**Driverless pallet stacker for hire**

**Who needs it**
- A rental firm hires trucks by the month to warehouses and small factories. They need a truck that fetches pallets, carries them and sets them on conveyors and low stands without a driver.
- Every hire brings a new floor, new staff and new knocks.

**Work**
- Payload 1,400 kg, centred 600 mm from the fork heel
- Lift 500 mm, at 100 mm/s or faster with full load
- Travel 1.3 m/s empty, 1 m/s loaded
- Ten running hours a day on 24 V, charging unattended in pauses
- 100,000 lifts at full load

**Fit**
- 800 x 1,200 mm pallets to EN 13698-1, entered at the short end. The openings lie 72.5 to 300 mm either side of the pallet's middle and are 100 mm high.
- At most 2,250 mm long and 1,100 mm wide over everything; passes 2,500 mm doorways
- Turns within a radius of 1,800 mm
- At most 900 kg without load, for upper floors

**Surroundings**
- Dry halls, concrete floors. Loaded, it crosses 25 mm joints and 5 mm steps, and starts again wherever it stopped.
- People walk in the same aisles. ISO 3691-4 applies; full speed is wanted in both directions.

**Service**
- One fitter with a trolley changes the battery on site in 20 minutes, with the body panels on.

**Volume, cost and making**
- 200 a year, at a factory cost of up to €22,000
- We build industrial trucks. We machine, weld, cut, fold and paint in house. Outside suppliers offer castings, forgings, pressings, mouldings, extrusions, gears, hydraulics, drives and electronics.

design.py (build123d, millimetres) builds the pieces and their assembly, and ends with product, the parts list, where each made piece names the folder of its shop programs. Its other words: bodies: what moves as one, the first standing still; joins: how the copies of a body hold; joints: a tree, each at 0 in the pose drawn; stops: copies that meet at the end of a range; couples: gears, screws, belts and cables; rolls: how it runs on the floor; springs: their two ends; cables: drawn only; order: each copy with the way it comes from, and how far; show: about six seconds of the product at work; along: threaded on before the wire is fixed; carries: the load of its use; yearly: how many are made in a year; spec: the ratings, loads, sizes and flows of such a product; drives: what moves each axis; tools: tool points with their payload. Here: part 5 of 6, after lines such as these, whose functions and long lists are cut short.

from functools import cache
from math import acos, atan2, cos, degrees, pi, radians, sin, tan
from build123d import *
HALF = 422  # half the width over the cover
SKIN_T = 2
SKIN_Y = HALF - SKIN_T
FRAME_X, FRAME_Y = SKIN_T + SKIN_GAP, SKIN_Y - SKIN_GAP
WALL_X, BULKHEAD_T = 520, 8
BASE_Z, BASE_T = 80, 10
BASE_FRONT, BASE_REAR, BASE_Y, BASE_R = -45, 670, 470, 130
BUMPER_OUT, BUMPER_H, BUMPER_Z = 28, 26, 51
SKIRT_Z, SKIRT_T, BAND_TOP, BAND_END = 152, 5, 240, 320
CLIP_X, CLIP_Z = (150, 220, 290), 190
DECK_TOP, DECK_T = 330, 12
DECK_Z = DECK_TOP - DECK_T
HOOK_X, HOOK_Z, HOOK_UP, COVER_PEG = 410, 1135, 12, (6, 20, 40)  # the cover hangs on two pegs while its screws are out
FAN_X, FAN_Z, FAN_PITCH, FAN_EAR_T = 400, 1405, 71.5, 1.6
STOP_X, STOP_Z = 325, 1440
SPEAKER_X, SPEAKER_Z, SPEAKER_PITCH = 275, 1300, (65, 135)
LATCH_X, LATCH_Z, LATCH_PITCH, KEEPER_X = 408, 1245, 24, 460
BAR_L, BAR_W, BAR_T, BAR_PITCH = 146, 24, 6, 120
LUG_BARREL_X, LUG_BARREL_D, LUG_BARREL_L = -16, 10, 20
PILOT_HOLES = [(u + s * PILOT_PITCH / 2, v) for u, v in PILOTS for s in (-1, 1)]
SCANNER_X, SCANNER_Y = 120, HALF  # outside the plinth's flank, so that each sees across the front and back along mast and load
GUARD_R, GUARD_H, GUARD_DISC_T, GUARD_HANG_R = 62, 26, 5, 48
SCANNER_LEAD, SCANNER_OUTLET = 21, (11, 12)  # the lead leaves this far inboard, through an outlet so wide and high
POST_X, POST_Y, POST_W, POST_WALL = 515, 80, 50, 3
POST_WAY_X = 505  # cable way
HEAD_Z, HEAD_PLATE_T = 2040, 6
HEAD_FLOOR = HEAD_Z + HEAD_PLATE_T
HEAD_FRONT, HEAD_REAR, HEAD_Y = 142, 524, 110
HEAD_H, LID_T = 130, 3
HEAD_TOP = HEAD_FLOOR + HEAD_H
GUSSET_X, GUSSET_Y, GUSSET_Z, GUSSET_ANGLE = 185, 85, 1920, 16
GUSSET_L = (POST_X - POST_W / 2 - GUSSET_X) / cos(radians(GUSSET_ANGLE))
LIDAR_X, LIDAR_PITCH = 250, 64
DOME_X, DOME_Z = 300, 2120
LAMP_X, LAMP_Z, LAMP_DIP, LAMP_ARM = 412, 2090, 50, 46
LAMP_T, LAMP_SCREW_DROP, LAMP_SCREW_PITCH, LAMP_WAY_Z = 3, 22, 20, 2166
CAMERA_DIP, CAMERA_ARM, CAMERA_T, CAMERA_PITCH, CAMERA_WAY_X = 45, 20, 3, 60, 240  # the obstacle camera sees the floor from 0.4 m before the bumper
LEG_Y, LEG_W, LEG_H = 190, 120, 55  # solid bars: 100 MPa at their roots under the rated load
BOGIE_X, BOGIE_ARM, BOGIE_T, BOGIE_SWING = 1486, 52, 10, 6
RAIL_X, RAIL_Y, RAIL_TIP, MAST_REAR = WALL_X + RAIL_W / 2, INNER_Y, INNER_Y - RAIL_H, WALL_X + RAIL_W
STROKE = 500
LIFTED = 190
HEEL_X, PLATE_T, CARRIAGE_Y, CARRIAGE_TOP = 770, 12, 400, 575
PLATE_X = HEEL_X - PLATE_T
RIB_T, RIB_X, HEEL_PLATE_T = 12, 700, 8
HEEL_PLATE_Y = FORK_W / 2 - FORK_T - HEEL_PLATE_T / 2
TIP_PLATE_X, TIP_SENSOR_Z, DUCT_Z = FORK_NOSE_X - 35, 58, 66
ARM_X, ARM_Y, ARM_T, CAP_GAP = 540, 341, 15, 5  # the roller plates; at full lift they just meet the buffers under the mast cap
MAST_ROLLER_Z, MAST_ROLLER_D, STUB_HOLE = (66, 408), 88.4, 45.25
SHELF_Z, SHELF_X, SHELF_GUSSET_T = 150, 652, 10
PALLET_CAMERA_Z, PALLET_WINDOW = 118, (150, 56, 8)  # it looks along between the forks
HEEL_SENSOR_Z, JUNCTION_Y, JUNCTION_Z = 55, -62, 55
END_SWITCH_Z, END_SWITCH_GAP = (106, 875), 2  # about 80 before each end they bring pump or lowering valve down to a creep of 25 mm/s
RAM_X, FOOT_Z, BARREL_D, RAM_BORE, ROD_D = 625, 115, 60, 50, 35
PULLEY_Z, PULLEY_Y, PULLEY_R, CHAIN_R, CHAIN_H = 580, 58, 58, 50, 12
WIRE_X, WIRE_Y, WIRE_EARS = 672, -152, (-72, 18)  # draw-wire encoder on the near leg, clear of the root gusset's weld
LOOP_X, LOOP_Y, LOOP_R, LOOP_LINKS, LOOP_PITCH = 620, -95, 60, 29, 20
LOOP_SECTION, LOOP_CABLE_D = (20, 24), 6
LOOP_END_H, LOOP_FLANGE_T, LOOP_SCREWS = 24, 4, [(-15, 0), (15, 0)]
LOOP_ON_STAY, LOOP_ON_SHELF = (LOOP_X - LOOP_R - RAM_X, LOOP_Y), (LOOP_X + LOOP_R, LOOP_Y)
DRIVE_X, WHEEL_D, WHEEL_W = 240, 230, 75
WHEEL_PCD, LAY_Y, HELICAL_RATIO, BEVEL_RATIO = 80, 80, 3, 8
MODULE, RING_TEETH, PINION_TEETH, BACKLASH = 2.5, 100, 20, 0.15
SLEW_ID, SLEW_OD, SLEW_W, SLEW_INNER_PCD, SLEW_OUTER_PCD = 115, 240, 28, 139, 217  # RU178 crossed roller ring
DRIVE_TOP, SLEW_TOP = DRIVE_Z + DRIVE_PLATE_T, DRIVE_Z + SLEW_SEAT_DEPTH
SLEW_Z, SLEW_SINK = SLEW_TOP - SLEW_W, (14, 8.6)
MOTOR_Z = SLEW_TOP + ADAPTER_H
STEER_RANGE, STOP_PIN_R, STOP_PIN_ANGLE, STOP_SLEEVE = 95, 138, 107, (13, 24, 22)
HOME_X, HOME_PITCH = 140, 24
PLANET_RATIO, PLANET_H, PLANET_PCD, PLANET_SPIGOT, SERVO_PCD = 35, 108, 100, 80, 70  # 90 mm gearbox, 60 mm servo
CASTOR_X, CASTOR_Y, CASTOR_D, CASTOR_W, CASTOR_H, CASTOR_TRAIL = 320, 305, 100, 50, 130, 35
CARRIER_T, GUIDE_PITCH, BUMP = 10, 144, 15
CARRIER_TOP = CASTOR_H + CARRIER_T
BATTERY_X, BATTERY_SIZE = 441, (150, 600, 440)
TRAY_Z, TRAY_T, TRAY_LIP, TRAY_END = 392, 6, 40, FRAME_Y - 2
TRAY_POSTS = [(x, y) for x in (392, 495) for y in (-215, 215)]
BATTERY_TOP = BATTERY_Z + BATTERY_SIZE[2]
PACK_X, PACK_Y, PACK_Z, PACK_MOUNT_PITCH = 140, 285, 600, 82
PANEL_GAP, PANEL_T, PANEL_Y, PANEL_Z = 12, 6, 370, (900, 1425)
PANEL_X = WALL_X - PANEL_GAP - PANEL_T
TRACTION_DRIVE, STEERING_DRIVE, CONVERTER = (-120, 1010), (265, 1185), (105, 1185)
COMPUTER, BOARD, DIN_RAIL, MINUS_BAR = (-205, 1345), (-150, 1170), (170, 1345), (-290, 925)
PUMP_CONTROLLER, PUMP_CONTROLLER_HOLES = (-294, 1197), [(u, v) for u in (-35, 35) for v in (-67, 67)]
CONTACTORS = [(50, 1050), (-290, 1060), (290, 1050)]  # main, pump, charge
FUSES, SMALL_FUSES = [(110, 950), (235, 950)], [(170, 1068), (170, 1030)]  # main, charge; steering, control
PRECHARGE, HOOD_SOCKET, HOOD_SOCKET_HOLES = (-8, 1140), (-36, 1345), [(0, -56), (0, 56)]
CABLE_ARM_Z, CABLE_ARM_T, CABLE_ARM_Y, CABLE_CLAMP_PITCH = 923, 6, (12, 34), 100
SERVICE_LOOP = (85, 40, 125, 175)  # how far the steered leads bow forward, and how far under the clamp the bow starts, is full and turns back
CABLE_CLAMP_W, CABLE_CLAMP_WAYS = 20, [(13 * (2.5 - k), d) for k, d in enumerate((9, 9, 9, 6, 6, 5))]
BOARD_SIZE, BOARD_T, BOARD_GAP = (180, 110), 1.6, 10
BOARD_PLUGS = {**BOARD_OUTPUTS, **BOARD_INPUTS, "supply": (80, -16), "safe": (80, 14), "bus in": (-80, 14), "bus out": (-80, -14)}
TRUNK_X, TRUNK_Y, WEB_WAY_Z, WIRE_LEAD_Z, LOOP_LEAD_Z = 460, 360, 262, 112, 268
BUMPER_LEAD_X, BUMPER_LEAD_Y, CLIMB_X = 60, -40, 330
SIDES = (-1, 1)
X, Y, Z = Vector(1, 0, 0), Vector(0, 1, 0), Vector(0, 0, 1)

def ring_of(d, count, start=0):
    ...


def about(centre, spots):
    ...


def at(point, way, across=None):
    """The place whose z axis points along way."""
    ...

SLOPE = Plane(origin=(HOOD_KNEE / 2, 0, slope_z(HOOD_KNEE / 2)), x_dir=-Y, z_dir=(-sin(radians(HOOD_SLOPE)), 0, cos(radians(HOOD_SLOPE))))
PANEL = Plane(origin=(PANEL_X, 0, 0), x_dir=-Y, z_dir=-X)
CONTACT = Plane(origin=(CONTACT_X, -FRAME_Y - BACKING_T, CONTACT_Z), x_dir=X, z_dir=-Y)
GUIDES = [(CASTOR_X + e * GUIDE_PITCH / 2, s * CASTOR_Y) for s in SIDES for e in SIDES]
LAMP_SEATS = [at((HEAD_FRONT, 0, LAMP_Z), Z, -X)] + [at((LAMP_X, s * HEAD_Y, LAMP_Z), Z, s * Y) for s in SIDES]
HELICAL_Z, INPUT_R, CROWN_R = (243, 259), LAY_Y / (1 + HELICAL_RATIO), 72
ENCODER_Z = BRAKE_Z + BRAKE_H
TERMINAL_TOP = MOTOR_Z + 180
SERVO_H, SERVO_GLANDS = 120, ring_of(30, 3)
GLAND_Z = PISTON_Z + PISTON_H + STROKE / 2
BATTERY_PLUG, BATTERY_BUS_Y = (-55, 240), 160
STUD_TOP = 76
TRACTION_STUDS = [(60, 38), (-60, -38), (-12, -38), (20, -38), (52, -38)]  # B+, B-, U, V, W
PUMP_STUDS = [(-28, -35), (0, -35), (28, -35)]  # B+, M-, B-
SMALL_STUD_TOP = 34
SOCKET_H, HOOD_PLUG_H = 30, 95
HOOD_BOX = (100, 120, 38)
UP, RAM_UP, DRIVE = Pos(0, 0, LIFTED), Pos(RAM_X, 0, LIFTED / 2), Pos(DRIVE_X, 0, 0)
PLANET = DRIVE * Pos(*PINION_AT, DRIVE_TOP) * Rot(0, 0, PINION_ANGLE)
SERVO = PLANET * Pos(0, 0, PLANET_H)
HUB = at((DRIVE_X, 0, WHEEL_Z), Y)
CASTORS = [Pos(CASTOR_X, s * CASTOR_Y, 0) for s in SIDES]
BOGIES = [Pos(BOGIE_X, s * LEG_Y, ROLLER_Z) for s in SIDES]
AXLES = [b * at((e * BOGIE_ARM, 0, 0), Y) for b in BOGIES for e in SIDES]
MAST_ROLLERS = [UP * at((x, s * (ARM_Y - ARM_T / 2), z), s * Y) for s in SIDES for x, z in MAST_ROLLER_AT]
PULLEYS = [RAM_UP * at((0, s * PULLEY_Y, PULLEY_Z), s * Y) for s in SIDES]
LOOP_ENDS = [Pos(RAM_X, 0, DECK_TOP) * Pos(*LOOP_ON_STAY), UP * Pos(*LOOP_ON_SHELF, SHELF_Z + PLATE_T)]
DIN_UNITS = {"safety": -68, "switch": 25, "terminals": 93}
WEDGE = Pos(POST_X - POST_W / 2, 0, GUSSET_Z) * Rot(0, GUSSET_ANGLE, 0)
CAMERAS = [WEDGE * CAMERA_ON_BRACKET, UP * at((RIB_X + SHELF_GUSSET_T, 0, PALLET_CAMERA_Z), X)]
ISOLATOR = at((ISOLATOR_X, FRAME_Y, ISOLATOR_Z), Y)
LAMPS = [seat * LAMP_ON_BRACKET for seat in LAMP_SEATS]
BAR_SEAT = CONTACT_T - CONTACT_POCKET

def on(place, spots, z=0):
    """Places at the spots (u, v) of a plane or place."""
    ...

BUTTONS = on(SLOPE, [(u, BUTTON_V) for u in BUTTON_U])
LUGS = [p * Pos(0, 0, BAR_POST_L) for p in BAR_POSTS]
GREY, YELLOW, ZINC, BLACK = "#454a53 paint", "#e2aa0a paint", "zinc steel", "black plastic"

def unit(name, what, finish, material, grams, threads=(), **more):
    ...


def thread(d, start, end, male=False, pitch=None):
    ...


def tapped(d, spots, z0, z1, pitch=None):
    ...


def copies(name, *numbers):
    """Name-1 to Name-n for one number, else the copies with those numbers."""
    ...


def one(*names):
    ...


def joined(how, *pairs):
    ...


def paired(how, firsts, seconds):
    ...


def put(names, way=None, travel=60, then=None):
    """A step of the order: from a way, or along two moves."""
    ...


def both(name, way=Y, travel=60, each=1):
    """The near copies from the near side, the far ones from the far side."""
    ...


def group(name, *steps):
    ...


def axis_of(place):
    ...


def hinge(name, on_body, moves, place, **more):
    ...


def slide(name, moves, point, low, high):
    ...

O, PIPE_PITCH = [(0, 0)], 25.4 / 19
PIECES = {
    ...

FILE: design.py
    **unit("Hood seal", "self-adhesive foam sealing tape 8 x 3", "#26282c rubber", "foam", 5),
    **unit("Latch", "toggle latch clip with wire loop", "chrome", "stainless steel 304", 30, tapped(4, [(s * LATCH_PITCH / 2, 0) for s in SIDES], 0, 6.5)),
    **unit("Latch keeper", "keeper for a toggle latch", "chrome", "stainless steel 304", 6),
    **unit("Cable clip", "cable saddle with M4 insert", BLACK, "PA6", 4, tapped(4, O, 0, 9)),
    **unit("Lamp grommet", "lipped cable grommet for an 8 mm hole in 2 mm sheet", "black rubber", "rubber EPDM", 0.3),
    **unit("Small grommet", "push-in cable grommet for a 16 mm hole", "black rubber", "rubber EPDM", 1),
    **unit("Grommet", "push-in cable grommet for a 24 mm hole", "black rubber", "rubber EPDM", 2),
    **unit("Large grommet", "push-in cable grommet for a 44 mm hole", "black rubber", "rubber EPDM", 3),
    **unit("Test weight", "test weight 1400 kg, a filled steel case with hooks and feet", "#55585c paint", "steel", 1400000, prop=True),
}
PIECES["Deck"]["threads"] = tapped(8, TRAY_POSTS, DECK_T, 0)
PIECES["Tip plate"]["threads"] = [thread(18, (0, 0, TIP_SENSOR_Z), (6, 0, TIP_SENSOR_Z), pitch=1)]
PIECES["Carriage back"]["threads"] = [thread(18, (0, 0, HEEL_SENSOR_Z), (PLATE_T, 0, HEEL_SENSOR_Z), pitch=1)]
PIECES["Bulkhead"]["threads"] = [thread(12, (0, -ARM_Y, z), (BULKHEAD_T, -ARM_Y, z), pitch=1) for z in END_SWITCH_Z]
PIECES["Chain shelf"]["threads"] = tapped(5, [(WIRE_X, WIRE_Y)], 0, PLATE_T)

BODIES = {
    "frame": one("Base plate"),
    "drive": one("Slewing inner ring", "Ring gear", "Motor adapter", "Stop arm", "Gearbox case", "Traction stator", "Brake case", "Encoder case")
    + copies("Slewing inner screw", 12) + copies("Stop arm screw", 2) + copies("Traction motor screw", 4) + copies("Brake screw", 3) + copies("Encoder screw", 2),
    "drive wheel": one("Drive wheel", "Gearbox output") + copies("Wheel bolt", 5),
    "layshaft": one("Gearbox layshaft"),
    "traction rotor": one("Traction rotor", "Gearbox input", "Brake disc", "Encoder disc"),
    "pinion": one("Pinion", "Steering gearbox output", "Pinion washer", "Pinion screw"),
    "steering rotor": one("Steering rotor", "Steering gearbox input"),
    "carriage": one("Carriage back", "Chain shelf", "Shelf gusset", "Carriage tie", "Pallet sensor", "Pallet camera", "Junction box", "Wire eye", "Test weight")
    + [c for n in ("Roller plate", "Fork", "Tip plate", "Edge bar", "Edge gusset", "Blanking plate", "Tip sensor", "Junction box screw", "Pallet camera screw") for c in copies(n, 2)]
    + [c for n in ("Fork rib", "Heel plate", "Fork nose", "Mast roller stub", "Mast roller inner") for c in copies(n, 4)] + copies("Blanking screw", 8) + copies("Sensor nut", 3)
    + copies("Small grommet", 5, 6) + ["Energy chain end-2"]
    + [c for n in ("Chain anchor", "Chain pin", "Chain pin clip", "Anchor lock nut", "Anchor nut", "Energy chain screw") for c in copies(n, 3, 4)],
    "ram": one("Cylinder rod", "Crosshead", "Crosshead set screw", "Chain keeper")
    + [c for n in ("Pulley bearing inner", "Pulley circlip", "Chain keeper spacer", "Chain keeper screw") for c in copies(n, 2)],
}
JOINTS = [
    hinge("steering", "frame", "drive", DRIVE * Pos(0, 0, SLEW_Z + SLEW_W / 2), range=[-STEER_RANGE, STEER_RANGE]),
    hinge("traction", "drive", "drive wheel", HUB),
    slide("lift", "carriage", (RAIL_X, 0, LIFTED + sum(MAST_ROLLER_Z) / 2), -LIFTED, STROKE - LIFTED),
    slide("ram", "ram", (RAM_X, 0, GLAND_Z), -LIFTED / 2, (STROKE - LIFTED) / 2),
    hinge("layshaft", "drive", "layshaft", DRIVE * Pos(0, LAY_Y, HELICAL_Z[0])),
    hinge("traction rotor", "drive", "traction rotor", DRIVE * Pos(0, 0, MOTOR_Z)),
    hinge("pinion", "frame", "pinion", PLANET),
    hinge("steering rotor", "frame", "steering rotor", SERVO),
]

# MAG fillets with a throat of 4; of 6, with ground toes, over the first 300 of the forks and at roller stubs and leg roots. Cheeks and eyes are welded through; TIG on the 2 mm sheet
JOINS = joined("weld",
    (one("Base plate"), one("Rim", "Bulkhead") + copies("Plinth", 2) + copies("Web", 2) + copies("Leg gusset", 2) + copies("Leg", 2) + copies("Rail", 2)),
    (one("Bulkhead"), one("Deck", "Near side", "Far side", "Top plate", "Stay plate") + [c for n in ("Web", "Leg gusset", "Root gusset", "Rail") for c in copies(n, 2)]),
    (one("Near side", "Far side"), one("Deck", "Skirt band", "Top plate")),
    (one("Deck"), copies("Web", 2) + copies("Leg gusset", 2) + copies("Guide tube", 4)),
    (one("Near side"), ["Plinth-1", "Rail-1", "Lifting eye-1"]), (one("Far side"), ["Plinth-2", "Rail-2", "Lifting eye-2"]),
    *[([f"Cheek-{k}"], copies("Bogie stop", 2 * k - 1, 2 * k)) for k in range(1, 5)],
    (one("Skirt band"), copies("Scanner roof", 2)), (["Plinth-1"], ["Plinth-2", "Scanner roof-1"]),
    (["Plinth-2"], ["Scanner roof-2"]),
    (one("Sill"), copies("Leg", 2) + copies("Lug", 2)), (["Leg-1", "Leg nose-1"], copies("Cheek", 1, 2)), (["Leg-2", "Leg nose-2"], copies("Cheek", 3, 4)),
    (one("Carriage back"), one("Chain shelf", "Carriage tie") + copies("Roller plate", 2) + copies("Fork", 2) + copies("Fork rib", 4) + copies("Edge bar", 2)),
    *[([f"Fork-{n}"], [c for name in ("Fork rib", "Heel plate", "Fork nose") for c in copies(name, 2 * n - 1, 2 * n)]) for n in (1, 2)],
    *[([f"Tip plate-{n}"], copies("Fork rib", 2 * n - 1, 2 * n)) for n in (1, 2)],
    *[([f"Roller plate-{n}"], copies("Mast roller stub", 2 * n - 1, 2 * n)) for n in (1, 2)],
    (one("Chain shelf", "Carriage tie"), copies("Fork rib", 4) + copies("Roller plate", 2)), (one("Shelf gusset"), one("Chain shelf") + copies("Fork rib", 2, 3)),
    (copies("Post", 2), one("Post foot", "Rung", "Head plate")), (one("Head plate"), one("Head gusset", "Head wall", "Head side", "Head upstand")), (one("Head wall"), one("Head side")),
    (one("Hood wall"), one("Hood top")), (one("Cover"), one("Hood bracket") + copies("Cover peg", 2)))
JOINS += paired("weld", copies("Root gusset", 2), copies("Leg", 2)) + paired("weld", copies("Heel plate", 4), copies("Fork rib", 4))
JOINS += paired("weld", copies("Edge gusset", 2), copies("Roller plate", 2)) + paired("weld", copies("Guard disc", 2), copies("Guard ring", 2))
JOINS += paired("solder", copies("Contact post", 2), copies("Contact bar", 2))  # silver-brazed by torch, then plated
JOINS += joined("press", (one("Crosshead"), copies("Pulley bearing inner", 2))) + paired("press", copies("Mast roller stub", 4), copies("Mast roller inner", 4))
# The dowels are m6 in H7 and set with retaining compound
JOINS += joined("press", (one("Deck"), copies("Drive dowel", 2)), (one("Drive plate"), copies("Drive dowel", 3, 4)))
# Wrapped bushes and rubber grommets are sold oversize and drawn as they sit in their holes
JOINS += paired("press", copies("Bogie bush", 4), copies("Bogie plate", 4)) + paired("press", copies("Guide bush", 8), 2 * copies("Guide tube", 4))
JOINS += paired("press", copies("Small grommet", 7), one("Base plate", "Bulkhead", "Bulkhead", "Stay plate", "Chain shelf", "Shelf gusset", "Head plate"))
JOINS += paired("press", copies("Large grommet", 5), one("Deck", "Deck", "Web", "Deck", "Bulkhead"))
JOINS += paired("press", copies("Grommet", 4), one("Top plate", "Top plate", "Head plate", "Head plate"))
JOINS += paired("snap", copies("Lamp grommet", 3), one("Head wall", "Head wall", "Head side"))
JOINS += joined("clamp", (one("DIN rail"), one("Safety controller", "Ethernet switch", "Terminal row")), (one("Hood socket"), one("Hood plug")))
JOINS += joined("snap", (one("Foot pin"), one("Foot circlip")), (one("Crosshead"), copies("Pulley circlip", 2)))
JOINS += paired("snap", copies("Chain pin", 4), copies("Chain pin clip", 4)) + paired("snap", copies("Pulley", 2), copies("Pulley bore circlip", 2))
JOINS += joined("glue", (one("Seam trim") + copies("Edge clip", 2), one("Cover")), (one("Mast cap"), copies("Lift buffer", 2)), (one("Display glass"), one("Display")),
    (one("Near side"), copies("Cover spacer", 1, 3, 5)), (one("Far side"), copies("Cover spacer", 2, 4, 6)), (one("Hood seal"), one("Top plate", "Near side", "Far side")))
JOINS += joined("rests", (one("Test weight"), copies("Fork", 2)))
STOPS = [{"joint": "lift", "at": -LIFTED, "between": ["Fork-1", "Leg-1"]},
    # The piston meets the gland at the same height and takes the cylinder's force; the buffers only catch the carriage's hop
    {"joint": "lift", "at": STROKE - LIFTED, "between": ["Roller plate-1", "Lift buffer-1"]}]
COUPLES = [
    {"follows": "layshaft", "drive": "traction", "ratio": BEVEL_RATIO, "between": one("Gearbox layshaft", "Gearbox output"), "unit": True},
    {"follows": "traction rotor", "drive": "layshaft", "ratio": -HELICAL_RATIO, "between": one("Gearbox input", "Gearbox layshaft"), "unit": True},
    {"follows": "pinion", "drive": "steering", "ratio": -RING_TEETH / PINION_TEETH, "between": one("Pinion", "Ring gear")},
    {"follows": "steering rotor", "drive": "pinion", "ratio": PLANET_RATIO, "between": one("Steering gearbox input", "Steering gearbox output"), "unit": True},
    {"follows": "ram", "drive": "lift", "ratio": 0.5, "cable": True},  # it is the ram that drives the carriage, by the chains
]
SPRINGS, WHEELS, BENCH = [], [["traction", "Drive wheel-1"]], []
for k, side in enumerate(("near", "far")):
    n, pair, four = k + 1, (2 * k + 1, 2 * k + 2), range(4 * k + 1, 4 * k + 5)
    BODIES[f"{side} castor carrier"] = [f"Castor carrier-{n}", f"Castor top-{n}"] + copies("Castor screw", *four) + copies("Castor nut", *four)
    BODIES[f"{side} castor carrier"] += [c for name in ("Guide pin", "Guide foot nut", "Guide washer", "Guide top nut") for c in copies(name, *pair)]
    BODIES[f"{side} castor fork"], BODIES[f"{side} castor wheel"] = [f"Castor fork-{n}"], [f"Castor wheel-{n}"]
    BODIES[f"{side} bogie"] = [c for name in ("Bogie plate", "Bogie bush", "Roller axle") for c in copies(name, *pair)]
    BODIES[f"{side} bogie"] += copies("Roller bearing inner", *four) + copies("Roller shim", *four)
    BODIES[f"{side} pulley"] = [f"Pulley-{n}", f"Pulley bearing outer-{n}", f"Pulley bore circlip-{n}"]
    JOINTS += [
        slide(f"{side} castor spring", f"{side} castor carrier", (*GUIDES[2 * k], DECK_Z), 0, BUMP),
        hinge(f"{side} castor swivel", f"{side} castor carrier", f"{side} castor fork", CASTORS[k] * Pos(0, 0, CASTOR_H - 12)),
        hinge(f"{side} castor wheel", f"{side} castor fork", f"{side} castor wheel", CASTORS[k] * at((CASTOR_TRAIL, 0, CASTOR_D / 2), Y)),
        hinge(f"{side} bogie", "frame", f"{side} bogie", BOGIES[k] * at((0, 0, 0), Y), range=[-BOGIE_SWING, BOGIE_SWING]),
        hinge(f"{side} pulley", "ram", f"{side} pulley", PULLEYS[k]),
    ]
    # An idler: its chain runs over it and isn't fastened to it
    COUPLES.append({"follows": f"{side} pulley", "drive": "ram", "ratio": (2 * k - 1) * -180 / pi / CHAIN_R, "cable": True})
    WHEELS.append([f"{side} castor wheel", f"Castor wheel-{n}"])
    STOPS += [{"joint": f"{side} castor spring", "at": 0, "between": [f"Guide washer-{pair[0]}", f"Guide tube-{pair[0]}"]},
              {"joint": f"{side} castor spring", "at": BUMP, "between": [f"Guide pin-{pair[0]}", f"Guide tube-{pair[0]}"]},
              *[{"joint": f"{side} bogie", "at": s * BOGIE_SWING, "between": [f"Bogie plate-{pair[0]}", f"Bogie stop-{j}"]} for s, j in zip((1, -1), four)]]
    JOINS += joined("press", (copies("Roller axle", *pair), copies("Bogie plate", *pair)), ([f"Pulley-{n}"], [f"Pulley bearing outer-{n}"]))
    bogie = [put(f"Bogie plate-{pair[0]}"), put(f"Bogie bush-{pair[0]}", Y, 20)]
    for m in pair:
        seats = (2 * m - 1, 2 * m)
        BODIES[f"load roller {m}"], BODIES[f"mast roller {m}"] = [f"Load roller-{m}"] + copies("Roller bearing outer", *seats), [f"Mast roller ring-{m}"]
        JOINTS += [hinge(f"load roller {m}", f"{side} bogie", f"load roller {m}", AXLES[m - 1]),
            hinge(f"mast roller {m}", "carriage", f"mast roller {m}", MAST_ROLLERS[m - 1] * Pos(0, 0, ARM_T + 25.5))]
        JOINS += joined("press", ([f"Load roller-{m}"], copies("Roller bearing outer", *seats)))
        COUPLES.append({"follows": f"mast roller {m}", "drive": "lift", "between": [f"Mast roller ring-{m}", f"Rail-{n}"], "friction": True})
        WHEELS.append([f"load roller {m}", f"Load roller-{m}"])
        SPRINGS.append({"copy": f"Castor spring-{m}", "from": ["frame", [*GUIDES[m - 1], DECK_Z]],
            "to": [f"{side} castor carrier", [*GUIDES[m - 1], CARRIER_TOP]]})
        BENCH.append(group(f"roller {m}", put(f"Load roller-{m}"),
                           *[put([f"Roller bearing inner-{j}", f"Roller bearing outer-{j}"], way, 20) for j, way in zip(seats, (Y, -Y))],
                           put(f"Roller axle-{m}", Y, 100), *[put(f"Roller shim-{j}", way, 20) for j, way in zip(seats, (Y, -Y))]))
        bogie.append(put(f"@roller {m}", Y, 20))
    BENCH += [
        group(f"{side} bogie", *bogie, put(f"Bogie plate-{pair[1]}", Y, 20), put(f"Bogie bush-{pair[1]}", Y, 20)),
        group(f"{side} castor", put(f"Castor carrier-{n}"), put([f"Castor {part}-{n}" for part in ("top", "fork", "wheel")], -Z, 30), put(copies("Castor screw", *four), Z, 35),
              put(copies("Castor nut", *four), -Z, 15), put(copies("Guide pin", *pair), Z, 30), put(copies("Guide foot nut", *pair), -Z, 20), put(copies("Castor spring", *pair), Z, 240)),
        group(f"{side} pulley", put(f"Pulley-{n}"), put([f"Pulley bearing inner-{n}", f"Pulley bearing outer-{n}"], -axis_of(PULLEYS[k]), 45),
              put(f"Pulley bore circlip-{n}", -axis_of(PULLEYS[k]), 12)),
        group(f"{side} scanner", put(f"Guard disc-{n}"), put(f"Guard ring-{n}", -Z, 20), put(f"Corner scanner-{n}", -Z, 60), put(copies("Scanner screw", *four), Z, 12)),
    ]
BENCH += [group(f"anchor {m}", put(f"Chain anchor-{m}"), put(f"Chain pin-{m}", -Y, 30), put(f"Chain pin clip-{m}", -X, 12),
    put(f"Anchor lock nut-{m}", -Z, 60)) for m in range(1, 5)]
BENCH += [group(f"bar {m}", put(f"Contact bar-{m}"), put(f"Contact post-{m}", Y, 10)) for m in (1, 2)]

ORDER = BENCH + [
    group("sill", put("Sill-1"), put(copies("Lug", 2), Z)),  # welded on the bench; both lugs are then drilled and reamed in line, over the sill's open end
    group("carriage",
          put("Carriage back-1"), put(copies("Fork", 2), -Z, 70), put(copies("Fork rib", 4), -Z, 600), put(copies("Heel plate", 4), -Z), put(copies("Tip plate", 2), -Z),
          put(copies("Fork nose", 4), -Z, 70), put("Chain shelf-1", -X, 120), put("Shelf gusset-1", -X), put("Carriage tie-1", Z), put(copies("Roller plate", 2), -X, 220),
          put(copies("Edge gusset", 2), -X, 220), put(copies("Edge bar", 2), -X, 220),
          *both("Mast roller stub", Y, 20, 2), *[put([f"Mast roller inner-{m}", f"Mast roller ring-{m}"], axis_of(MAST_ROLLERS[m - 1]), 40) for m in range(1, 5)],
          *both("Blanking plate", Y, 10), *both("Blanking screw", Y, 15, 4), put(copies("Tip sensor", 2), X), put(copies("Sensor nut", 1, 2), X, 30),
          put("Pallet sensor-1", -X, 30), put("Sensor nut-3", -X, 50), put("Junction box-1", -X), put(copies("Junction box screw", 2), -X),
          put("Pallet camera-1", X, 70), put(copies("Pallet camera screw", 2), -X, 20), put("Wire eye-1", -Z, 15), put("Small grommet-5", -Z, 15), put("Small grommet-6", -X, 15),
          put(["@anchor 3", "@anchor 4"], Z), put(copies("Anchor nut", 3, 4), -Z, 45), put("Energy chain end-2", Z, 15), put(copies("Energy chain screw", 3, 4), Z, 60)),
    group("crosshead", put("Crosshead-1"), put("@near pulley", -Y, 50), put("@far pulley", Y, 50), *both("Pulley circlip", Y, 30)),
    group("slewing ring",
          put("Drive plate-1"), put(copies("Drive dowel", 3, 4), Z, 30), put(one("Slewing outer ring", "Slewing inner ring"), -Z, 30),
          put(copies("Slewing outer screw", 12), -Z, 40)),
    group("steering gear",
          put(one("Steering gearbox case", "Steering gearbox output", "Steering gearbox input")), put("Pinion-1", -Z), put("Pinion washer-1", -Z, 10),
          put("Pinion screw-1", -Z, 25)),
    group("drive",
          put(one("Gearbox case", "Gearbox input", "Gearbox layshaft", "Gearbox output")), put("Drive wheel-1", -Y, 130), put(copies("Wheel bolt", 5), -Y, 40),
          put("Ring gear-1", Z, 70), put("@slewing ring", Z, 50), put("Motor adapter-1", Z, 30),
          put(copies("Slewing inner screw", 12), Z, 95), put(copies("Steering stop sleeve", 2), Z, 20), put(copies("Steering stop screw", 2), Z, 40),
          put("Home switch-1", Z, 20),
          put(copies("Home switch screw", 2), Z, 25), put("Stop arm-1", Z, 20), put(copies("Stop arm screw", 2), Z, 25),
          put(one("Traction stator", "Traction rotor"), Z, 70), put(copies("Traction motor screw", 4), Z, 35), put(one("Brake case", "Brake disc"), Z, 70),
          put(copies("Brake screw", 3), Z), put(one("Encoder case", "Encoder disc"), Z, 25), put(copies("Encoder screw", 2), Z, 12),
          put("@steering gear", Z, 90), put(copies("Steering gearbox screw", 4), Z, 25), put(one("Steering stator", "Steering rotor"), Z, 40),
          put(copies("Steering motor screw", 4), Z, 20)),
    group("power pack", put("Power pack-1"), put(copies("Pack spacer", 2), Y, 20), put("Port adapter-2", X, 15)),
    group("mast cap", put("Mast cap-1"), put(copies("Lift buffer", 2), -Z, 10)),
    group("battery", put("Battery-1"), put("Battery clamp-1", Y, 20), put(copies("Battery screw", 2), Y, 20)),
    group("panel",
          put("Panel-1"), put(one("Traction drive", "Steering drive", "Pump controller", "Converter", "Computer", "Main fuse", "Charge fuse", "Minus bar", "DIN rail"), -X, 20),
          put(one("Steering fuse", "Control fuse", "Charge contactor", "Precharge relay", "Hood socket", "Cable arm") + copies("Contactor", 2) + copies("Board standoff", 6), -X, 20),
          put(copies("Power unit screw", 14) + copies("Contactor screw", 6) + copies("Control unit screw", 20) + copies("DIN rail screw", 2) + copies("Cable arm screw", 2), -X, 20),
          put("Cable clamp-1", Y, 20), put(copies("Cable clamp screw", 2), Y, 35),
          put(one("Safety controller", "Ethernet switch", "Terminal row"), -X, 20), put("IO board-1", -X, 20), put(copies("Board screw", 6), -X, 12)),
    group("contacts",
          put("Contact plate-1"), put(["@bar 1", "@bar 2"], -Y, 35), put(copies("Pilot contact", 2), -Y, 10),
          put(copies("Contact bar screw", 4) + copies("Pilot screw", 4), -Y, 35), put(copies("Contact bar washer", 4), Y, 20),
          put(copies("Contact bar nut", 4) + copies("Pilot nut", 4), Y, 20),
          put(copies("Charge lug", 2), Y, 15), put(copies("Charge lug washer", 2), Y, 15), put(copies("Charge lug screw", 2), Y, 20)),
    group("lid", put("Head lid-1"), put("Navigation lidar-1", Z, 20), put(copies("Lidar screw", 4), -Z, 20)),
    group("camera", put("Camera bracket-1"), put("Obstacle camera-1", axis_of(CAMERAS[0]), 20), put(copies("Camera screw", 2), -axis_of(CAMERAS[0]), 12)),
    group("head",
          put("Head plate-1"), put("Head wall-1", Z, 20), put("Head side-1", Y, 20), put(copies("Post", 2), -Z, 20), put("Head gusset-1", -X, 40),
          put("Rung-1", X), put("Post foot-1", -Z, 20), put("Head upstand-1", X, 20),
          {**put("@camera", -X, 170), "turn": {"at": list((WEDGE * Pos(-GUSSET_L, 0, SKIN_T)).position), "axis": [0, -1, 0], "angle": GUSSET_ANGLE}},
          put(copies("Camera bracket screw", 2), -axis_of(WEDGE), 12), *both("Dome antenna", Y, 20), *both("Antenna nut", -Y, 20),
          *[step for m, (seat, lamp) in enumerate(zip(LAMP_SEATS, LAMPS), 1) for step in (
              put(f"Lamp grommet-{m}", Plane(seat).x_dir, 10), put(f"Lamp bracket-{m}", Plane(seat).x_dir, 20),
              put(copies("Lamp bracket screw", 2 * m - 1, 2 * m), Plane(seat).x_dir, 15), put(copies("Lamp bracket nut", 2 * m - 1, 2 * m), -Plane(seat).x_dir, 10),
              put([f"Lamp body-{m}", f"Lamp lens-{m}"], -axis_of(lamp), 20), put(f"Lamp nut-{m}", axis_of(lamp), 12))],
          put(one("Head terminals") + copies("Head pillar", 4) + copies("Grommet", 3, 4) + ["Small grommet-7"], Z, 140), put(copies("Head terminal screw", 2), Z, 15),
          put("@lid", Z, 20), put(copies("Lid screw", 4), Z, 15)),
    group("cover", put("Cover-1"), put("Hood bracket-1", X, 20), *both("Cover peg", -Y, 25), put("Seam trim-1", -X, 470), put(copies("Edge clip", 2), -Z, 15)),
    group("hood",
          put("Hood wall-1"), put("Hood top-1", Z, 260), put(one("Display", "Display glass", "Key switch") + copies("Push button", 2), SLOPE.z_dir),
          put(copies("Display screw", 4) + copies("Button nut", 3, 4, 5), -SLOPE.z_dir, 55), *both("Stop plate", Y, 10), *both("Stop button"),
          put("Button nut-1", Y), put("Button nut-2", -Y), *both("Fan guard", -Y, 10), *both("Fan", -Y, 30), *both("Fan screw", Y, 15, 4),
          put("Fan guard-3", Y, 10), put("Fan guard-4", -Y, 10), put(copies("Fan screw", 9, 10, 11, 12), Y, 15), put(copies("Fan screw", 13, 14, 15, 16), -Y, 15),
          put("Speaker-1", Y, 30), put(copies("Speaker screw", 4), -Y, 15), put("Hood box-1", -Y, 30), put(copies("Hood box screw", 2), Y, 15),
          *both("Latch", Y, 15), put(copies("Latch screw", 1, 3), Y, 10),
          put(copies("Latch screw", 2, 4), -Y, 10)),
    # The chassis is welded in its fixture
    put("Base plate-1"), put(copies("Leg", 2), X, 300), put("@sill", Z), put(copies("Cheek", 4), X), put(copies("Leg nose", 2), Z),
    put(copies("Bogie stop", 8), Z, 30), put("Rim-1", -X, 720), put("Bulkhead-1", Z), put(copies("Web", 2) + copies("Leg gusset", 2), Z, 1400), *both("Plinth", Y, 120),
    put("Deck-1", -X, 560), put(copies("Guide tube", 4), Z, 200), put("Near side-1", -Y), put("Far side-1", Y), put(copies("Lifting eye", 2), Z),
    put("Top plate-1", Z, 100), *both("Scanner roof", Y, 120), put("Skirt band-1", -X, 340), put(copies("Rail", 2), X, 160),
    put(copies("Root gusset", 2), X, 200), put("Stay plate-1", X),
    # Grommets and running gear
    put(["Small grommet-1"], Z * 165, then=-X * 150), put("Small grommet-4", -Z, 15),
    put(copies("Large grommet", 1, 2, 4), Z, 15), put(copies("Grommet", 2), -Z, 15), put(copies("Small grommet", 2, 3), -X, 15),
    put("Large grommet-5", -X, 15), put("Large grommet-3", -Y, 15), put("Bumper-1", -X, 760), put(copies("Bumper screw", 1, 2, 3), Y, 15),
    put(copies("Bumper screw", 4, 5, 6), -Y, 15), put(copies("Bumper screw", 7, 8, 9), X, 15), put(["@near bogie", "@far bogie"], -Z, 90),
    *both("Bogie pin", Y, 130), put(copies("Bogie set screw", 4), -Z, 15), put(copies("Bogie keeper screw", 1, 3), -Y, 25),
    put(copies("Bogie keeper screw", 2, 4), Y, 25), put("@near scanner", -Z * 8, then=-Y * 130), put("@far scanner", -Z * 8, then=Y * 130),
    put(copies("Guard screw", 6), Z * 110, then=-X * 200), put(copies("Cable clip", 1, 2, 3), Y * 15 + Z * 75, then=-X * 350),
    put(copies("Cable clip", 4, 5, 6), -Y * 15 + Z * 75, then=-X * 350), *both("Cable clip screw", Y, 15, 3), put(copies("End switch", 2), -X, 25),
    {"put": ["End switch nut-1"], "path": [[-45, 0, 0], [0, 0, 165], [-520, 0, 0]]}, put("End switch nut-2", -X), put(copies("Guide bush", 4), -Z, 30),
    put(copies("Guide bush", 5, 6, 7, 8), Z, 30),
    put(["@near castor", "@far castor"], -Z, 380), put(copies("Guide washer", 4), Z, 25), put(copies("Guide top nut", 4), Z, 25),
    put(copies("Drive dowel", 2), Z, 20), put(copies("Drive shim", 6), Z, 20), put("@drive", Z * 380, then=-X * 500), put(copies("Drive bolt", 6), Z, 30),
    # Lift
    put(one("Cylinder barrel", "Cylinder rod"), Z, 260), put("Foot pin-1", -Y, 70), put("Foot circlip-1", Y, 10), put("Port adapter-1", -X * 14, then=Y * 100),
    put("Hose fitting-1", -X * 10.5, then=Y * 100), put("Height encoder-1", Z), put(copies("Height encoder screw", 2), Z, 15), put(["@anchor 1", "@anchor 2"], Z), put(copies("Anchor nut", 1, 2), -Z, 45),
    put("Energy chain end-1", Z, 15), put(copies("Energy chain screw", 2), Z, 60), put("@carriage", Z, 760), put("@crosshead", Z, 330), put("Crosshead set screw-1", X, 25),
    put(copies("Chain keeper spacer", 2), Z, 45), put("Chain keeper-1", Z, 20), put(copies("Chain keeper screw", 2), Z, 60), put("@mast cap", Z, 70), put(copies("Mast cap screw", 4), X, 15),
    # Supply and controls
    put("Contact backing-1", -Y, 10), put("@contacts", -Y, 30), put(copies("Contact plate screw", 6), -Y, 25), put(copies("Tray post", 4), Z, 20), put("Battery tray-1", Y, 760),
    put(copies("Tray screw", 4), Z, 20), put(copies("Slide strip", 2), Y, 720), put(copies("Strip screw", 8), Z, 15),
    put("Pack bracket-1", Z), put(copies("Pack bracket screw", 4), Z, 20), put("@power pack", -X, 230),
    put(copies("Pack mount screw", 2), Y, 38), put("Hose fitting-2", X, 15), put(copies("Panel standoff", 6), -X, 15), put("@panel", -X, 200), put(copies("Panel screw", 6), -X, 15),
    put("@head", Z, 80), put(copies("Post bolt", 4), Z, 25), put("Battery isolator-1", Y, 80), put(copies("Isolator screw", 4), Y, 20), put("Hood plug-1", -X, 20),
    put("@battery", Y, 760), put(copies("Clamp screw", 2), Z, 15), put("Battery hatch-1", Y, 20), put(copies("Hatch screw", 4), Y, 25),
    # Covers
    put(copies("Cover spacer", 1, 3, 5), -Y, 10), put(copies("Cover spacer", 2, 4, 6), Y, 10), put("Hood seal-1", -X, 20),
    put("@cover", Z * (HOOK_UP + 3), then=-X * 470), put(copies("Cover washer", 1, 3, 5), -Y, 10), put(copies("Cover washer", 2, 4, 6), Y, 10),
    put(copies("Cover screw", 1, 3, 5), -Y, 15), put(copies("Cover screw", 2, 4, 6), Y, 15), put("@hood", Z * 35, then=-X * 500),
    put(copies("Hood screw", 2), -X, 12), *both("Latch keeper", Y, 20), put(copies("Keeper screw", 1, 3), -Y, 15), put(copies("Keeper screw", 2, 4), Y, 15),
    put("Test weight-1", Z, 200),
]


# ================================================================ Cables, hose and chains
def lead(d, finish, *corners, radius=None):
    """A cable through corners (x, y, z), bent round at each; a body's name puts the corners after it on that body."""
    body, spots = "frame", []
    for c in corners:
        if isinstance(c, str):
            body = c
        else:
            spots.append((body, Vector(c)))
    ways = [(b[1] - a[1]).normalized() for a, b in zip(spots, spots[1:])]
    through = [(*spots[0], ways[0])]
    for (body, spot), before, after in zip(spots[1:], ways, ways[1:]):
        reach = (radius or 3.2 * d) * tan(acos(min(1, before.dot(after))) / 2)
        through += [(body, spot - before * reach, before), (body, spot + after * reach, after)] if reach > 0.2 else [(body, spot, after)]
    through.append((*spots[-1], ways[-1]))
    return {"d": d, "finish": finish, "through": [[b, [round(v, 2) for v in p], [round(v, 3) for v in w]] for b, p, w in through]}


def pan(spot, high, du=0, dv=0):
    """The point that stands high over a spot of the panel."""
    return PANEL.from_local_coords((spot[0] + du, spot[1] + dv, high))


def out_of(point, high):
    """From a terminal straight out to a lane that high over the panel."""
    return [point, Vector(PANEL_X - high, point.Y, point.Z)]


def hop(d, finish, start, end, high, *between):
    return lead(d, finish, *out_of(start, high), *[pan(p, high) for p in between], *out_of(end, high)[::-1])


def plug(name):
    return pan(BOARD, BOARD_GAP + BOARD_T + PLUG_H, *BOARD_PLUGS[name])


def din(name, du, dv):
    return pan(DIN_RAIL, {"safety": 84, "switch": 76, "terminals": 48}[name], DIN_UNITS[name] + du, dv)


def to_panel(d, finish, end, high, *corners):
    """From a unit in the truck up to the height of its terminal, and across to it."""
    x, y, _ = corners[-1]
    return lead(d, finish, *corners, (x, y, end.Z - 70), (PANEL_X - high, y, end.Z), *out_of(end, high)[::-1])


def to_socket(d, finish, start, high, du, dv):
    """From a terminal of the panel to one of the hood's socket."""
    return hop(d, finish, start, pan(HOOD_SOCKET, SOCKET_H, du, dv), high)


def in_hood(d, u, v, y, back, way):
    """From a terminal of the hood's box out to the lane y, and on to the back of a unit, which it meets along way."""
    x, z = SPEAKER_X + u, SPEAKER_Z + v
    return lead(d, SIGNAL, (x, SKIN_Y - HOOD_BOX[2], z), (x, y, z), back - way * 45, back)


def steered(k, finish, start, x, y, z, rise):
    """From the panel down through way k of the clamp, and in a slack loop to a gland on the steered drive, over which it stands straight for rise."""
    (u, d), (bow, top, full, back) = CABLE_CLAMP_WAYS[k], SERVICE_LOOP
    loop = [(DRIVE_X + u - out, 0, CABLE_ARM_Z - drop) for out, drop in ((0, top), (bow, full), (bow, back - u / 2))]
    return lead(d, finish, start, (DRIVE_X + u, start.Y, start.Z), (DRIVE_X + u, 0, start.Z), *loop, "drive", (DRIVE_X + x, y, z + rise), (DRIVE_X + x, y, z))


def lifted(*corners):
    return [(x, y, z + LIFTED) for x, y, z in corners]


def arch(body, x, y, z, r):
    return [[body, [x - r * cos(a), y, z + r * sin(a)], [sin(a), 0, cos(a)]] for a in (0, pi / 4, pi / 2, 3 * pi / 4, pi)]


def looped(d, finish, y, fixed, moving):
    """From the frame through the energy chain to the carriage. The bend stands free of pulleys and load chains; like the ram, it rises half as far as the carriage."""
    start, end = ((p * Pos(0, 0, LOOP_END_H)).position for p in LOOP_ENDS)
    bend_z = (start.Z + end.Z + LOOP_LINKS * LOOP_PITCH - pi * LOOP_R) / 2
    up = lead(d, finish, *fixed, (start.X, y, start.Z + LOOP_PITCH))
    down = lead(d, finish, "carriage", (end.X, y, end.Z + LOOP_PITCH), *lifted(*moving))
    return {**up, "through": up["through"] + arch("ram", LOOP_X, y, bend_z, LOOP_R) + down["through"]}


def to_carriage(finish, y, start, high, lane, *moving):
    """From a terminal of the panel down the trunk, through web, bulkhead and stay plate, and on through the energy chain."""
    fixed = down_trunk(start, high, lane, WEB_WAY_Z + 8) + [(x, y, LOOP_LEAD_Z) for x in (lane[0], LOOP_X - LOOP_R)]
    return looped(LOOP_CABLE_D, finish, y, fixed, moving)


def down_trunk(start, high, lane, z):
    """Corners from a terminal of the panel down the near trunk to the height z."""
    x, y = lane
    return [*out_of(start, high), (PANEL_X - high, y, start.Z), (x, y, start.Z - 70), (x, y, z)]


RED, DARK, ORANGE, SIGNAL, NET = "red rubber", "black rubber", "orange rubber", "grey rubber", "green rubber"
LUG, PLUG_H = 68, 9  # cable lugs lie this high on their studs, plugs this high on the board
MAIN, PUMP, CHARGE = CONTACTORS
B_PLUS, B_MINUS, *PHASES = about(TRACTION_DRIVE, TRACTION_STUDS)
PUMP_PLUS, PUMP_MOTOR, PUMP_MINUS = about(PUMP_CONTROLLER, PUMP_STUDS)
BATTERY_OUT = Vector(BATTERY_X + BATTERY_PLUG[0], BATTERY_PLUG[1], BATTERY_TOP + 16)
CHARGE_PLUS, CHARGE_MINUS = [(p * Pos(LUG_BARREL_X, 0, LUG_BARREL_L)).position for p in LUGS]
PILOT_END = [CONTACT.from_local_coords((u, v, BAR_SEAT + BAR_T - 25)) for u, v in PILOT_HOLES]
SERVO_ENDS = [p.position for p in on(SERVO, SERVO_GLANDS, SERVO_H + 10)]
ISOLATOR_IN, ISOLATOR_OUT = [p.position - Z * 7 for p in on(ISOLATOR, [(-15, 0), (15, 0)], -60)]
TRUNK = dict(zip(("camera", "encoder", "forks", "bumper", "scanner", "low"), about((TRUNK_X, -TRUNK_Y), ring_of(26, 6, 15))))
UNDER_PANEL, UNDER_ANCHOR = PANEL_Z[0] - 18, PALLET_CAMERA_Z - 22
LOOP_DOWN_X, (CAMERA_LANE, FORKS_LANE) = LOOP_ON_SHELF[0], (LOOP_Y + s * LOOP_CABLE_D / 2 for s in SIDES)
CLIP_Y, HEAD_STRIP = FRAME_Y - SKIRT_T - 14, Vector(LAMP_X - 45, 0, HEAD_FLOOR + 24)
POST_LANES = [[(POST_WAY_X + u, s * POST_Y + v) for u, v in ring_of(11, 3)] for s in SIDES]


def up_post(d, finish, start, high, lane, z, *corners):
    """From a terminal of the panel up a post to the height z in the head."""
    over = PANEL_Z[1] + 15 + POST_WAY_X - lane[0]
    return lead(d, finish, *out_of(start, high), (PANEL_X - high, lane[1], over), (*lane, over), (*lane, z), *corners)


# Supply rails
#   Battery, 24 V 180 Ah, plug, isolator, 250 A main fuse: main contactor, and the converter behind a 15 A fuse; 35 mm2, returned by the minus bar.
#   Drive rail, 24 V 250 A, behind the main contactor: traction drive (80 A, 200 peak), steering drive (20 A, 60 peak, 30 A fuse), pump contactor, pump controller and pump (130 A).
#   The precharge relay fills the drives' capacitors through 10 ohm (2.4 A) for a second before that contactor closes.
#   Charge rail, 24 V 80 A: contact bars, two-pole charge contactor, 100 A charge fuse. Both bars are dead until the charger sends its pulsed 24 V code over the pilots;
#   the truck doesn't feed the pilots, so metal that bridges them reads as no charger. A flat battery is charged at its own plug, behind the hatch.
#   Control rail, 24 V 10 A, from the converter, which the key switch enables, through the fused terminal row: computer, safety controller, switch, display, I/O board, lidars,
#   height encoder and the logic of both drives and of the pump controller; 205 W in all.
# Drivers and inputs
#   Traction motor: traction drive. Steering motor: steering drive. Each encoder: its drive and the safety controller. Pump motor: pump controller,
#   which chops its minus lead and raises the forks at 25 to 115 mm/s, as height encoder and upper end switch ask; the pump contactor cuts its plus lead.
#   I/O board outputs: brake, lowering valve (at a regulated current) and pump coil (these three fed by the safety controller), charge coil, lamps, fans, speaker.
#   The brake's lead passes two relay contacts of the safety controller, one in each pole, so its current ends in the varistor and it closes within 50 ms.
#   I/O board inputs: home switch, end switches, fork-tip and pallet sensors, pilots, start button.
#   Safety controller inputs: both stop buttons, reset button, bumper, scanners, fork-tip sensors, both encoders. It picks the scanners' fields by speed and steering angle,
#   and trips above 0.3 m/s when the forks lead. A scanner or tip sensor stops the truck under control, then takes the torque off and closes the brake.
#   A stop button, the bumper or overspeed also drops the main contactor, the valve and the pump, until reset is pressed.
#   The near fan blows in and the far fan out, across the panel.
#   A lead of several cores is drawn as one cable
#   CAN: battery, pump controller, computer, I/O board, both drives, height encoder. Ethernet: lidar, cameras and safety controller.
CABLES = [
    # Power
    lead(11, RED, BATTERY_OUT + Y * 14, BATTERY_OUT + (0, 14, 42), (ISOLATOR_IN.X, ISOLATOR_IN.Y, BATTERY_OUT.Z + 42), ISOLATOR_IN),
    lead(11, RED, ISOLATOR_OUT, (ISOLATOR_OUT.X, ISOLATOR_OUT.Y, UNDER_PANEL), (ISOLATOR_OUT.X, -FUSES[0][0] - 26, UNDER_PANEL), pan(FUSES[0], LUG, 26, -7)),
    lead(11, DARK, BATTERY_OUT - Y * 14, (BATTERY_OUT.X, BATTERY_OUT.Y - 14, MINUS_BAR[1]), pan(MINUS_BAR, LUG, 37)),
    lead(11, RED, pan(FUSES[0], LUG, -27, 7), pan(MAIN, LUG, 16, -19)),
    lead(11, RED, pan(MAIN, LUG, -22, -12), pan(B_PLUS, LUG, 7)),
    lead(11, DARK, pan(B_MINUS, LUG, -7), (pan(MINUS_BAR, LUG, 9).X, pan(MINUS_BAR, LUG, 9).Y, B_MINUS[1]), pan(MINUS_BAR, LUG, 9, 7)),
    lead(11, RED, pan(B_PLUS, LUG, 0, 7), pan(B_PLUS, LUG, 0, 47), pan(PUMP, LUG, 85, 35), pan(PUMP, LUG, 50, -12), pan(PUMP, LUG, 22, -12)),
    lead(11, RED, *out_of(pan(PUMP, STUD_TOP, -15, -12), 200), (PACK_X, PACK_Y + 25, PACK_Z + 380), (PACK_X, PACK_Y + 25, PACK_Z + 244)),
    lead(11, RED, pan(PUMP, LUG, -16, -5), pan(PUMP_PLUS, LUG, 1, -7)),
    lead(11, DARK, *out_of(pan(PUMP_MOTOR, STUD_TOP), 240), (PACK_X, PACK_Y - 25, PACK_Z + 440), (PACK_X, PACK_Y - 25, PACK_Z + 244)),
    hop(11, DARK, pan(PUMP_MINUS, STUD_TOP), pan(MINUS_BAR, STUD_TOP, -9), 118),
    lead(9, RED, CHARGE_PLUS, CHARGE_PLUS + Y * 55, (PANEL_X - LUG, -330, 620), (PANEL_X - LUG, -330, 900), pan(CHARGE, LUG, 60, -18), pan(CHARGE, LUG, 23, -18)),
    lead(9, DARK, CHARGE_MINUS, CHARGE_MINUS + Y * 45, (PANEL_X - 127, -340, 470), (PANEL_X - 127, -340, 880), *out_of(pan(CHARGE, STUD_TOP, 15, 8), 127)[::-1]),
    lead(9, DARK, *out_of(pan(CHARGE, STUD_TOP, -15, 8), 115), (PANEL_X - 115, 15 - CHARGE[0], UNDER_PANEL), (PANEL_X - LUG, -215, UNDER_PANEL),
        (PANEL_X - LUG, 27 - MINUS_BAR[0], UNDER_PANEL), pan(MINUS_BAR, LUG, -27, -7)),
    lead(9, RED, pan(CHARGE, LUG, -16, -25), pan(FUSES[1], LUG, 27, 7)),
    lead(9, RED, pan(FUSES[1], LUG, -33), pan(FUSES[0], LUG, 33)),
    hop(6, RED, pan(MAIN, STUD_TOP, -15, -12), pan(SMALL_FUSES[0], SMALL_STUD_TOP, -15), 100),
    hop(6, RED, pan(SMALL_FUSES[0], SMALL_STUD_TOP, 15), pan(STEERING_DRIVE, 48, -24, -35), 72),
    hop(6, DARK, pan(MINUS_BAR, STUD_TOP, 27), pan(STEERING_DRIVE, 48, -8, -35), 130, (MINUS_BAR[0] + 27, 995), (STEERING_DRIVE[0] - 8, 995)),
    hop(4, RED, pan(FUSES[0], STUD_TOP, -26), pan(SMALL_FUSES[1], SMALL_STUD_TOP, -15), 112),
    hop(4, RED, pan(SMALL_FUSES[1], SMALL_STUD_TOP, 15), pan(CONVERTER, 56, -21, -35), 118),
    hop(4, DARK, pan(MINUS_BAR, STUD_TOP, 9), pan(CONVERTER, 56, 0, -35), 140, (MINUS_BAR[0] + 9, 1005), (CONVERTER[0], 1005)),
    hop(3, RED, pan(CONVERTER, 56, -32, -35), pan(PRECHARGE, SMALL_STUD_TOP, 15, -8), 70),
    hop(3, RED, pan(PRECHARGE, SMALL_STUD_TOP, -15, -8), pan(B_PLUS, STUD_TOP), 90),
    # Steered drive: its flexing leads hang from the clamp in a loop that is still slack at full lock
    *[steered(k, ORANGE, pan(p, STUD_TOP), 84, y, TERMINAL_TOP + 10, 80) for k, (p, y) in enumerate(zip(PHASES[::-1], (-26, 0, 26)))],
    steered(3, NET, pan(TRACTION_DRIVE, 64, -50, 38), 14, -8, ENCODER_Z + 32, 26),
    steered(4, NET, din("safety", -14, -40), 4, 8, ENCODER_Z + 32, 26),
    steered(5, SIGNAL, din("safety", -28, -28), 30, 38, ENCODER_Z, 50),
    *[lead(d, colour, *out_of(start, PANEL_X - end.X), (end.X, end.Y, STEERING_DRIVE[1] - 160), end) for d, colour, start, end in zip((8, 6), (ORANGE, NET),
        (pan(STEERING_DRIVE, 48, 26, -35), pan(STEERING_DRIVE, 48, 10, -35)), SERVO_ENDS[1:])],
    lead(6, NET, *out_of(din("safety", 0, -40), 300), (SERVO_ENDS[0].X, SERVO_ENDS[0].Y, 1150), SERVO_ENDS[0]),
    lead(5, SIGNAL, *out_of(plug("valve"), PANEL_X - PACK_X), (PACK_X, PACK_Y - 140, 1000), (PACK_X, PACK_Y - 140, PACK_Z), (PACK_X, PACK_Y - 115, PACK_Z)),
    # Control supply, coils and buses
    hop(6, SIGNAL, pan(CONVERTER, 56, 0, 35), din("terminals", -38, -18), 100, (CONVERTER[0], 1262), (DIN_RAIL[0] + DIN_UNITS["terminals"] - 38, 1262)),
    hop(5, SIGNAL, din("terminals", -31, -18), plug("supply"), 108, (DIN_RAIL[0] + DIN_UNITS["terminals"] - 31, 1252), (BOARD[0] + BOARD_PLUGS["supply"][0], 1252)),
    hop(5, SIGNAL, din("terminals", -24, -18), pan(COMPUTER, 68, 68, -47), 116, (DIN_RAIL[0] + DIN_UNITS["terminals"] - 24, 1244), (COMPUTER[0] + 68, 1244)),
    hop(4, SIGNAL, din("terminals", -38, 18), din("switch", 0, 40), 98),
    hop(4, SIGNAL, din("terminals", -31, 18), din("safety", 56, 28), 106),
    hop(4, SIGNAL, din("terminals", -17, -18), pan(TRACTION_DRIVE, 64, 5, 44), 172),
    hop(4, SIGNAL, din("terminals", 3, -18), pan(STEERING_DRIVE, 48, 8, 35), 70),
    hop(4, SIGNAL, din("terminals", -10, -18), pan(PUMP_CONTROLLER, 64, -22, 38), 188, (DIN_RAIL[0] + DIN_UNITS["terminals"] - 10, 1272), (PUMP_CONTROLLER[0] + 30, 1272)),
    hop(4, SIGNAL, din("safety", -42, -40), pan(MAIN, 66, 0, 21), 124),
    hop(3, SIGNAL, din("safety", -28, -40), pan(PRECHARGE, SMALL_STUD_TOP, 0, 11), 140),
    hop(5, SIGNAL, din("safety", -56, -28), plug("safe"), 132),

    hop(5, SIGNAL, din("safety", -56, -40), plug("brake"), 148),
    hop(4, SIGNAL, din("safety", 14, -40), pan(TRACTION_DRIVE, 64, -15, 38), 156),
    hop(4, SIGNAL, din("safety", 28, -40), pan(STEERING_DRIVE, 48, -8, 35), 164),
    hop(6, NET, din("safety", 56, 12), din("switch", 0, -10), 106),
    hop(4, SIGNAL, plug("pump"), pan(PUMP, 66, 0, 21), 90),
    hop(4, SIGNAL, plug("charge"), pan(CHARGE, 66, 0, 25), 88, (BOARD[0] + BOARD_PLUGS["charge"][0], 1092), (CHARGE[0] - 50, 1092)),
    hop(5, NET, pan(COMPUTER, 68, -50, -47), plug("bus in"), 92),
    hop(5, NET, plug("bus out"), pan(TRACTION_DRIVE, 64, -30, 38), 100),
    hop(5, NET, pan(TRACTION_DRIVE, 64, -3, 32), pan(STEERING_DRIVE, 48, -24, 35), 150),
    hop(6, NET, pan(COMPUTER, 68, 45, -47), din("switch", 0, -40), 140, (COMPUTER[0] + 45, 1256), (DIN_RAIL[0] + DIN_UNITS["switch"], 1256)),
    hop(5, NET, pan(COMPUTER, 68, -68, -47), pan(PUMP_CONTROLLER, 64, 0, 38), 92),
    lead(5, NET, *out_of(pan(PUMP_CONTROLLER, 64, 22, 38), PANEL_X - BATTERY_OUT.X), (BATTERY_OUT.X, 240, 1190), (BATTERY_OUT.X, 240, 1100), (BATTERY_OUT.X, BATTERY_BUS_Y, 1000),
        (BATTERY_OUT.X, BATTERY_BUS_Y, BATTERY_TOP + 12)),
    # Sensors in the chassis; on the far side their leads climb in front of the battery's way out
    *[to_panel(6, NET, din("safety", u, v), high, (SCANNER_X, s * (SCANNER_Y - SCANNER_LEAD), SKIRT_Z - GUARD_DISC_T + SCANNER_OUTLET[1]),
        (SCANNER_X, s * CLIP_Y, CLIP_Z), (TRUNK["scanner"][0], s * CLIP_Y, CLIP_Z), (TRUNK["scanner"][0], -s * TRUNK["scanner"][1], DECK_Z - 30),
        *[(x, -TRUNK["scanner"][1], TRAY_Z - 24) for x in (TRUNK["scanner"][0], CLIMB_X)] * (s > 0)) for s, u, v, high in ((-1, 42, -12, 180), (1, -42, -12, 188))],
    to_panel(4, SIGNAL, din("safety", 42, -28), 172, (BASE_FRONT, BUMPER_LEAD_Y, BUMPER_Z), (BUMPER_LEAD_X, BUMPER_LEAD_Y, BUMPER_Z), (BUMPER_LEAD_X, BUMPER_LEAD_Y, 295),
        (BUMPER_LEAD_X, -260, 295), (TRUNK["bumper"][0] - 15, -260, 295), (*TRUNK["bumper"], 295)),
    to_panel(4, SIGNAL, plug("low"), 176, (ARM_X - END_SWITCH_GAP - 45, -ARM_Y, END_SWITCH_Z[0]), (TRUNK["low"][0], -ARM_Y, END_SWITCH_Z[0]), (*TRUNK["low"], 200)),
    to_panel(4, SIGNAL, plug("high"), 183, *[(ARM_X - END_SWITCH_GAP - long, -ARM_Y, END_SWITCH_Z[1]) for long in (45, 60)]),
    hop(5, NET, pan(STEERING_DRIVE, 48, 24, 35), din("terminals", 24, -18), 80),
    to_panel(5, NET, din("terminals", 38, -18), 72, (WIRE_X - 64, WIRE_Y, WIRE_LEAD_Z), (TRUNK_X, WIRE_Y, WIRE_LEAD_Z), (TRUNK_X, WIRE_Y + 8, WEB_WAY_Z - 10),
        (TRUNK_X, -300, WEB_WAY_Z - 10), (*TRUNK["encoder"], WEB_WAY_Z - 10)),
    to_panel(4, SIGNAL, plug("home"), 104, (DRIVE_X + HOME_X, 17, DRIVE_TOP + 6), (DRIVE_X + HOME_X, 125, DRIVE_TOP + 6), (CLIMB_X - 10, 190, DRIVE_TOP + 6),
        (CLIMB_X - 10, 390, DRIVE_TOP + 6)),
    *[to_panel(3, SIGNAL, plug("pilots") + Y * dy, high, p, (p.X, -390, p.Z)) for p, dy, high in zip(PILOT_END[1:3], (2, -2), (190, 196))],
    # Hood: one plug, and a loop of 1.1 m that lets the hood be set aside before it is pulled
    to_socket(6, SIGNAL, din("safety", -56, 40), 106, 26, 40),
    to_socket(3, SIGNAL, plug("near fan"), 205, 26, -40),
    to_socket(3, SIGNAL, plug("far fan"), 205, -26, -24),
    to_socket(4, SIGNAL, plug("speaker"), 220, -26, -40),
    to_socket(4, SIGNAL, plug("buttons"), 212, -26, -8),
    to_socket(6, NET, pan(COMPUTER, 68, 20, -47), 124, -26, 24),
    to_socket(4, SIGNAL, din("terminals", 38, 18), 196, 26, 24),
    to_socket(4, SIGNAL, pan(CONVERTER, 56, -24, 35), 180, 26, -24),
    lead(12, DARK, *out_of(pan(HOOD_SOCKET, HOOD_PLUG_H), 250), (PANEL_X - 250, 230, HOOD_SOCKET[1] - 100), (PANEL_X - 250, 230, 1080),
        (SPEAKER_X, SKIN_Y - 19, 1080), (SPEAKER_X, SKIN_Y - 19, SPEAKER_Z - HOOD_BOX[1] / 2)),
    *[in_hood(5, u, 48, y, Vector(STOP_X, s * (HALF - 47), STOP_Z), s * Y) for s, u, y in zip(SIDES, (-8, 36), (345, 335))],
    *[in_hood(3, u, 48, 355, Vector(FAN_X - 40, s * (SKIN_Y - 18), FAN_Z), X) for s, u in zip(SIDES, (8, 22))],
    in_hood(4, -40, -8, 345, Vector(SPEAKER_X, 38 - SKIN_Y, SPEAKER_Z), -Y),
    in_hood(6, -40, 48, 345, SLOPE.from_local_coords((0, 0, -36)), SLOPE.z_dir),
    in_hood(4, -24, 36, 355, SLOPE.from_local_coords((40, 0, -36)), SLOPE.z_dir),
    *[in_hood(4, -40, v, y, (b * Pos(0, 0, -48)).position, SLOPE.z_dir) for b, v, y in zip(BUTTONS, (20, -36, -50), (355, 345, 355))],
    # Head
    up_post(7, SIGNAL, din("terminals", 17, 18), 128, POST_LANES[0][1], HEAD_FLOOR + 62, HEAD_STRIP + (0, -18, 38), HEAD_STRIP - Y * 18),
    up_post(6, NET, din("switch", 0, 24), 116, POST_LANES[0][0], HEAD_FLOOR + 100, (LIDAR_X, -8, HEAD_FLOOR + 100), (LIDAR_X, -8, HEAD_TOP + LID_T)),
    up_post(4, DARK, pan(COMPUTER, 68, 0, -47), 150, POST_LANES[0][2], DOME_Z - 20, (470, -70, DOME_Z), (DOME_X, -70, DOME_Z), (DOME_X, 13 - HEAD_Y, DOME_Z)),
    up_post(4, DARK, pan(COMPUTER, 68, -20, -47), 92, POST_LANES[1][1], DOME_Z - 20, (470, 70, DOME_Z), (DOME_X, 70, DOME_Z), (DOME_X, HEAD_Y - 13, DOME_Z)),
    up_post(6, NET, din("switch", 0, 7), 138, POST_LANES[1][0], HEAD_FLOOR + 45, (440, 55, HEAD_FLOOR + 45), (320, 55, HEAD_FLOOR + 45), (CAMERA_WAY_X, 0, HEAD_FLOOR + 45),
        (CAMERA_WAY_X, 0, HEAD_Z - 28), (CAMERAS[0] * Pos(0, 0, -13)).position, CAMERAS[0].position),
    hop(4, SIGNAL, plug("lamps"), din("terminals", 17, -18), 228),
    lead(4, SIGNAL, HEAD_STRIP - Y * 9, HEAD_STRIP + (0, -9, 55), (LIDAR_X, 8, HEAD_STRIP.Z + 55), (LIDAR_X, 8, HEAD_TOP + LID_T)),
    *[lead(3, DARK, (lamp * Pos(0, 0, 9 - LAMP_T)).position, *[(seat * Pos(x, 0, LAMP_WAY_Z - LAMP_Z)).position for x in (15, -30)], HEAD_STRIP + (0, y, 90), HEAD_STRIP + Y * y)
        for lamp, seat, y in zip(LAMPS, LAMP_SEATS, (9, 0, 18))],
    # Carriage: two flexing cables lie loose in the energy chain, and each tip sensor's lead in the duct between flank and rib
    to_carriage(DARK, FORKS_LANE, din("terminals", 10, -6), 90, TRUNK["forks"], *[(x, FORKS_LANE, PALLET_CAMERA_Z) for x in (LOOP_DOWN_X, PLATE_X - 18)],
        (PLATE_X - 18, JUNCTION_Y - 20, JUNCTION_Z + 25)),
    to_carriage(NET, CAMERA_LANE, din("switch", 0, -28), 124, TRUNK["camera"], *[(LOOP_DOWN_X, y, UNDER_ANCHOR) for y in (CAMERA_LANE, -40)],
        *[(x, 0, PALLET_CAMERA_Z) for x in (LOOP_DOWN_X, RIB_X + SHELF_GUSSET_T)]),
    # The energy chain's links are drawn as one round sleeve
    looped(LOOP_SECTION[0], BLACK, LOOP_Y, [(LOOP_X - LOOP_R, LOOP_Y, DECK_TOP + LOOP_END_H)], [(*LOOP_ON_SHELF, SHELF_Z + PLATE_T + LOOP_END_H)]),
    hop(5, SIGNAL, din("terminals", -3, -18), plug("forks"), 244),
    hop(4, SIGNAL, din("terminals", -17, -4), din("safety", 56, -4), 114),
    *[lead(5, SIGNAL, "carriage", *lifted((PLATE_X - 22, JUNCTION_Y + s * 28, DUCT_Z + 4), (PLATE_X - 22, s * (LEG_Y - HEEL_PLATE_Y), DUCT_Z + 2),
        (TIP_PLATE_X - 85, s * (LEG_Y - HEEL_PLATE_Y), TIP_SENSOR_Z - 2), (TIP_PLATE_X - 85, s * LEG_Y, TIP_SENSOR_Z), (TIP_PLATE_X - 25, s * LEG_Y, TIP_SENSOR_Z))) for s in SIDES],
    lead(4, SIGNAL, "carriage", *lifted(*[(x, y, HEEL_SENSOR_Z) for x, y in ((HEEL_X - 56, 0), (RIB_X - 2, 0), (RIB_X - 2, JUNCTION_Y), (PLATE_X - 36, JUNCTION_Y))])),
    lead(1, "steel", (WIRE_X, WIRE_Y, BASE_Z + 55), "carriage", (WIRE_X, WIRE_Y, SHELF_Z + LIFTED - 8)),
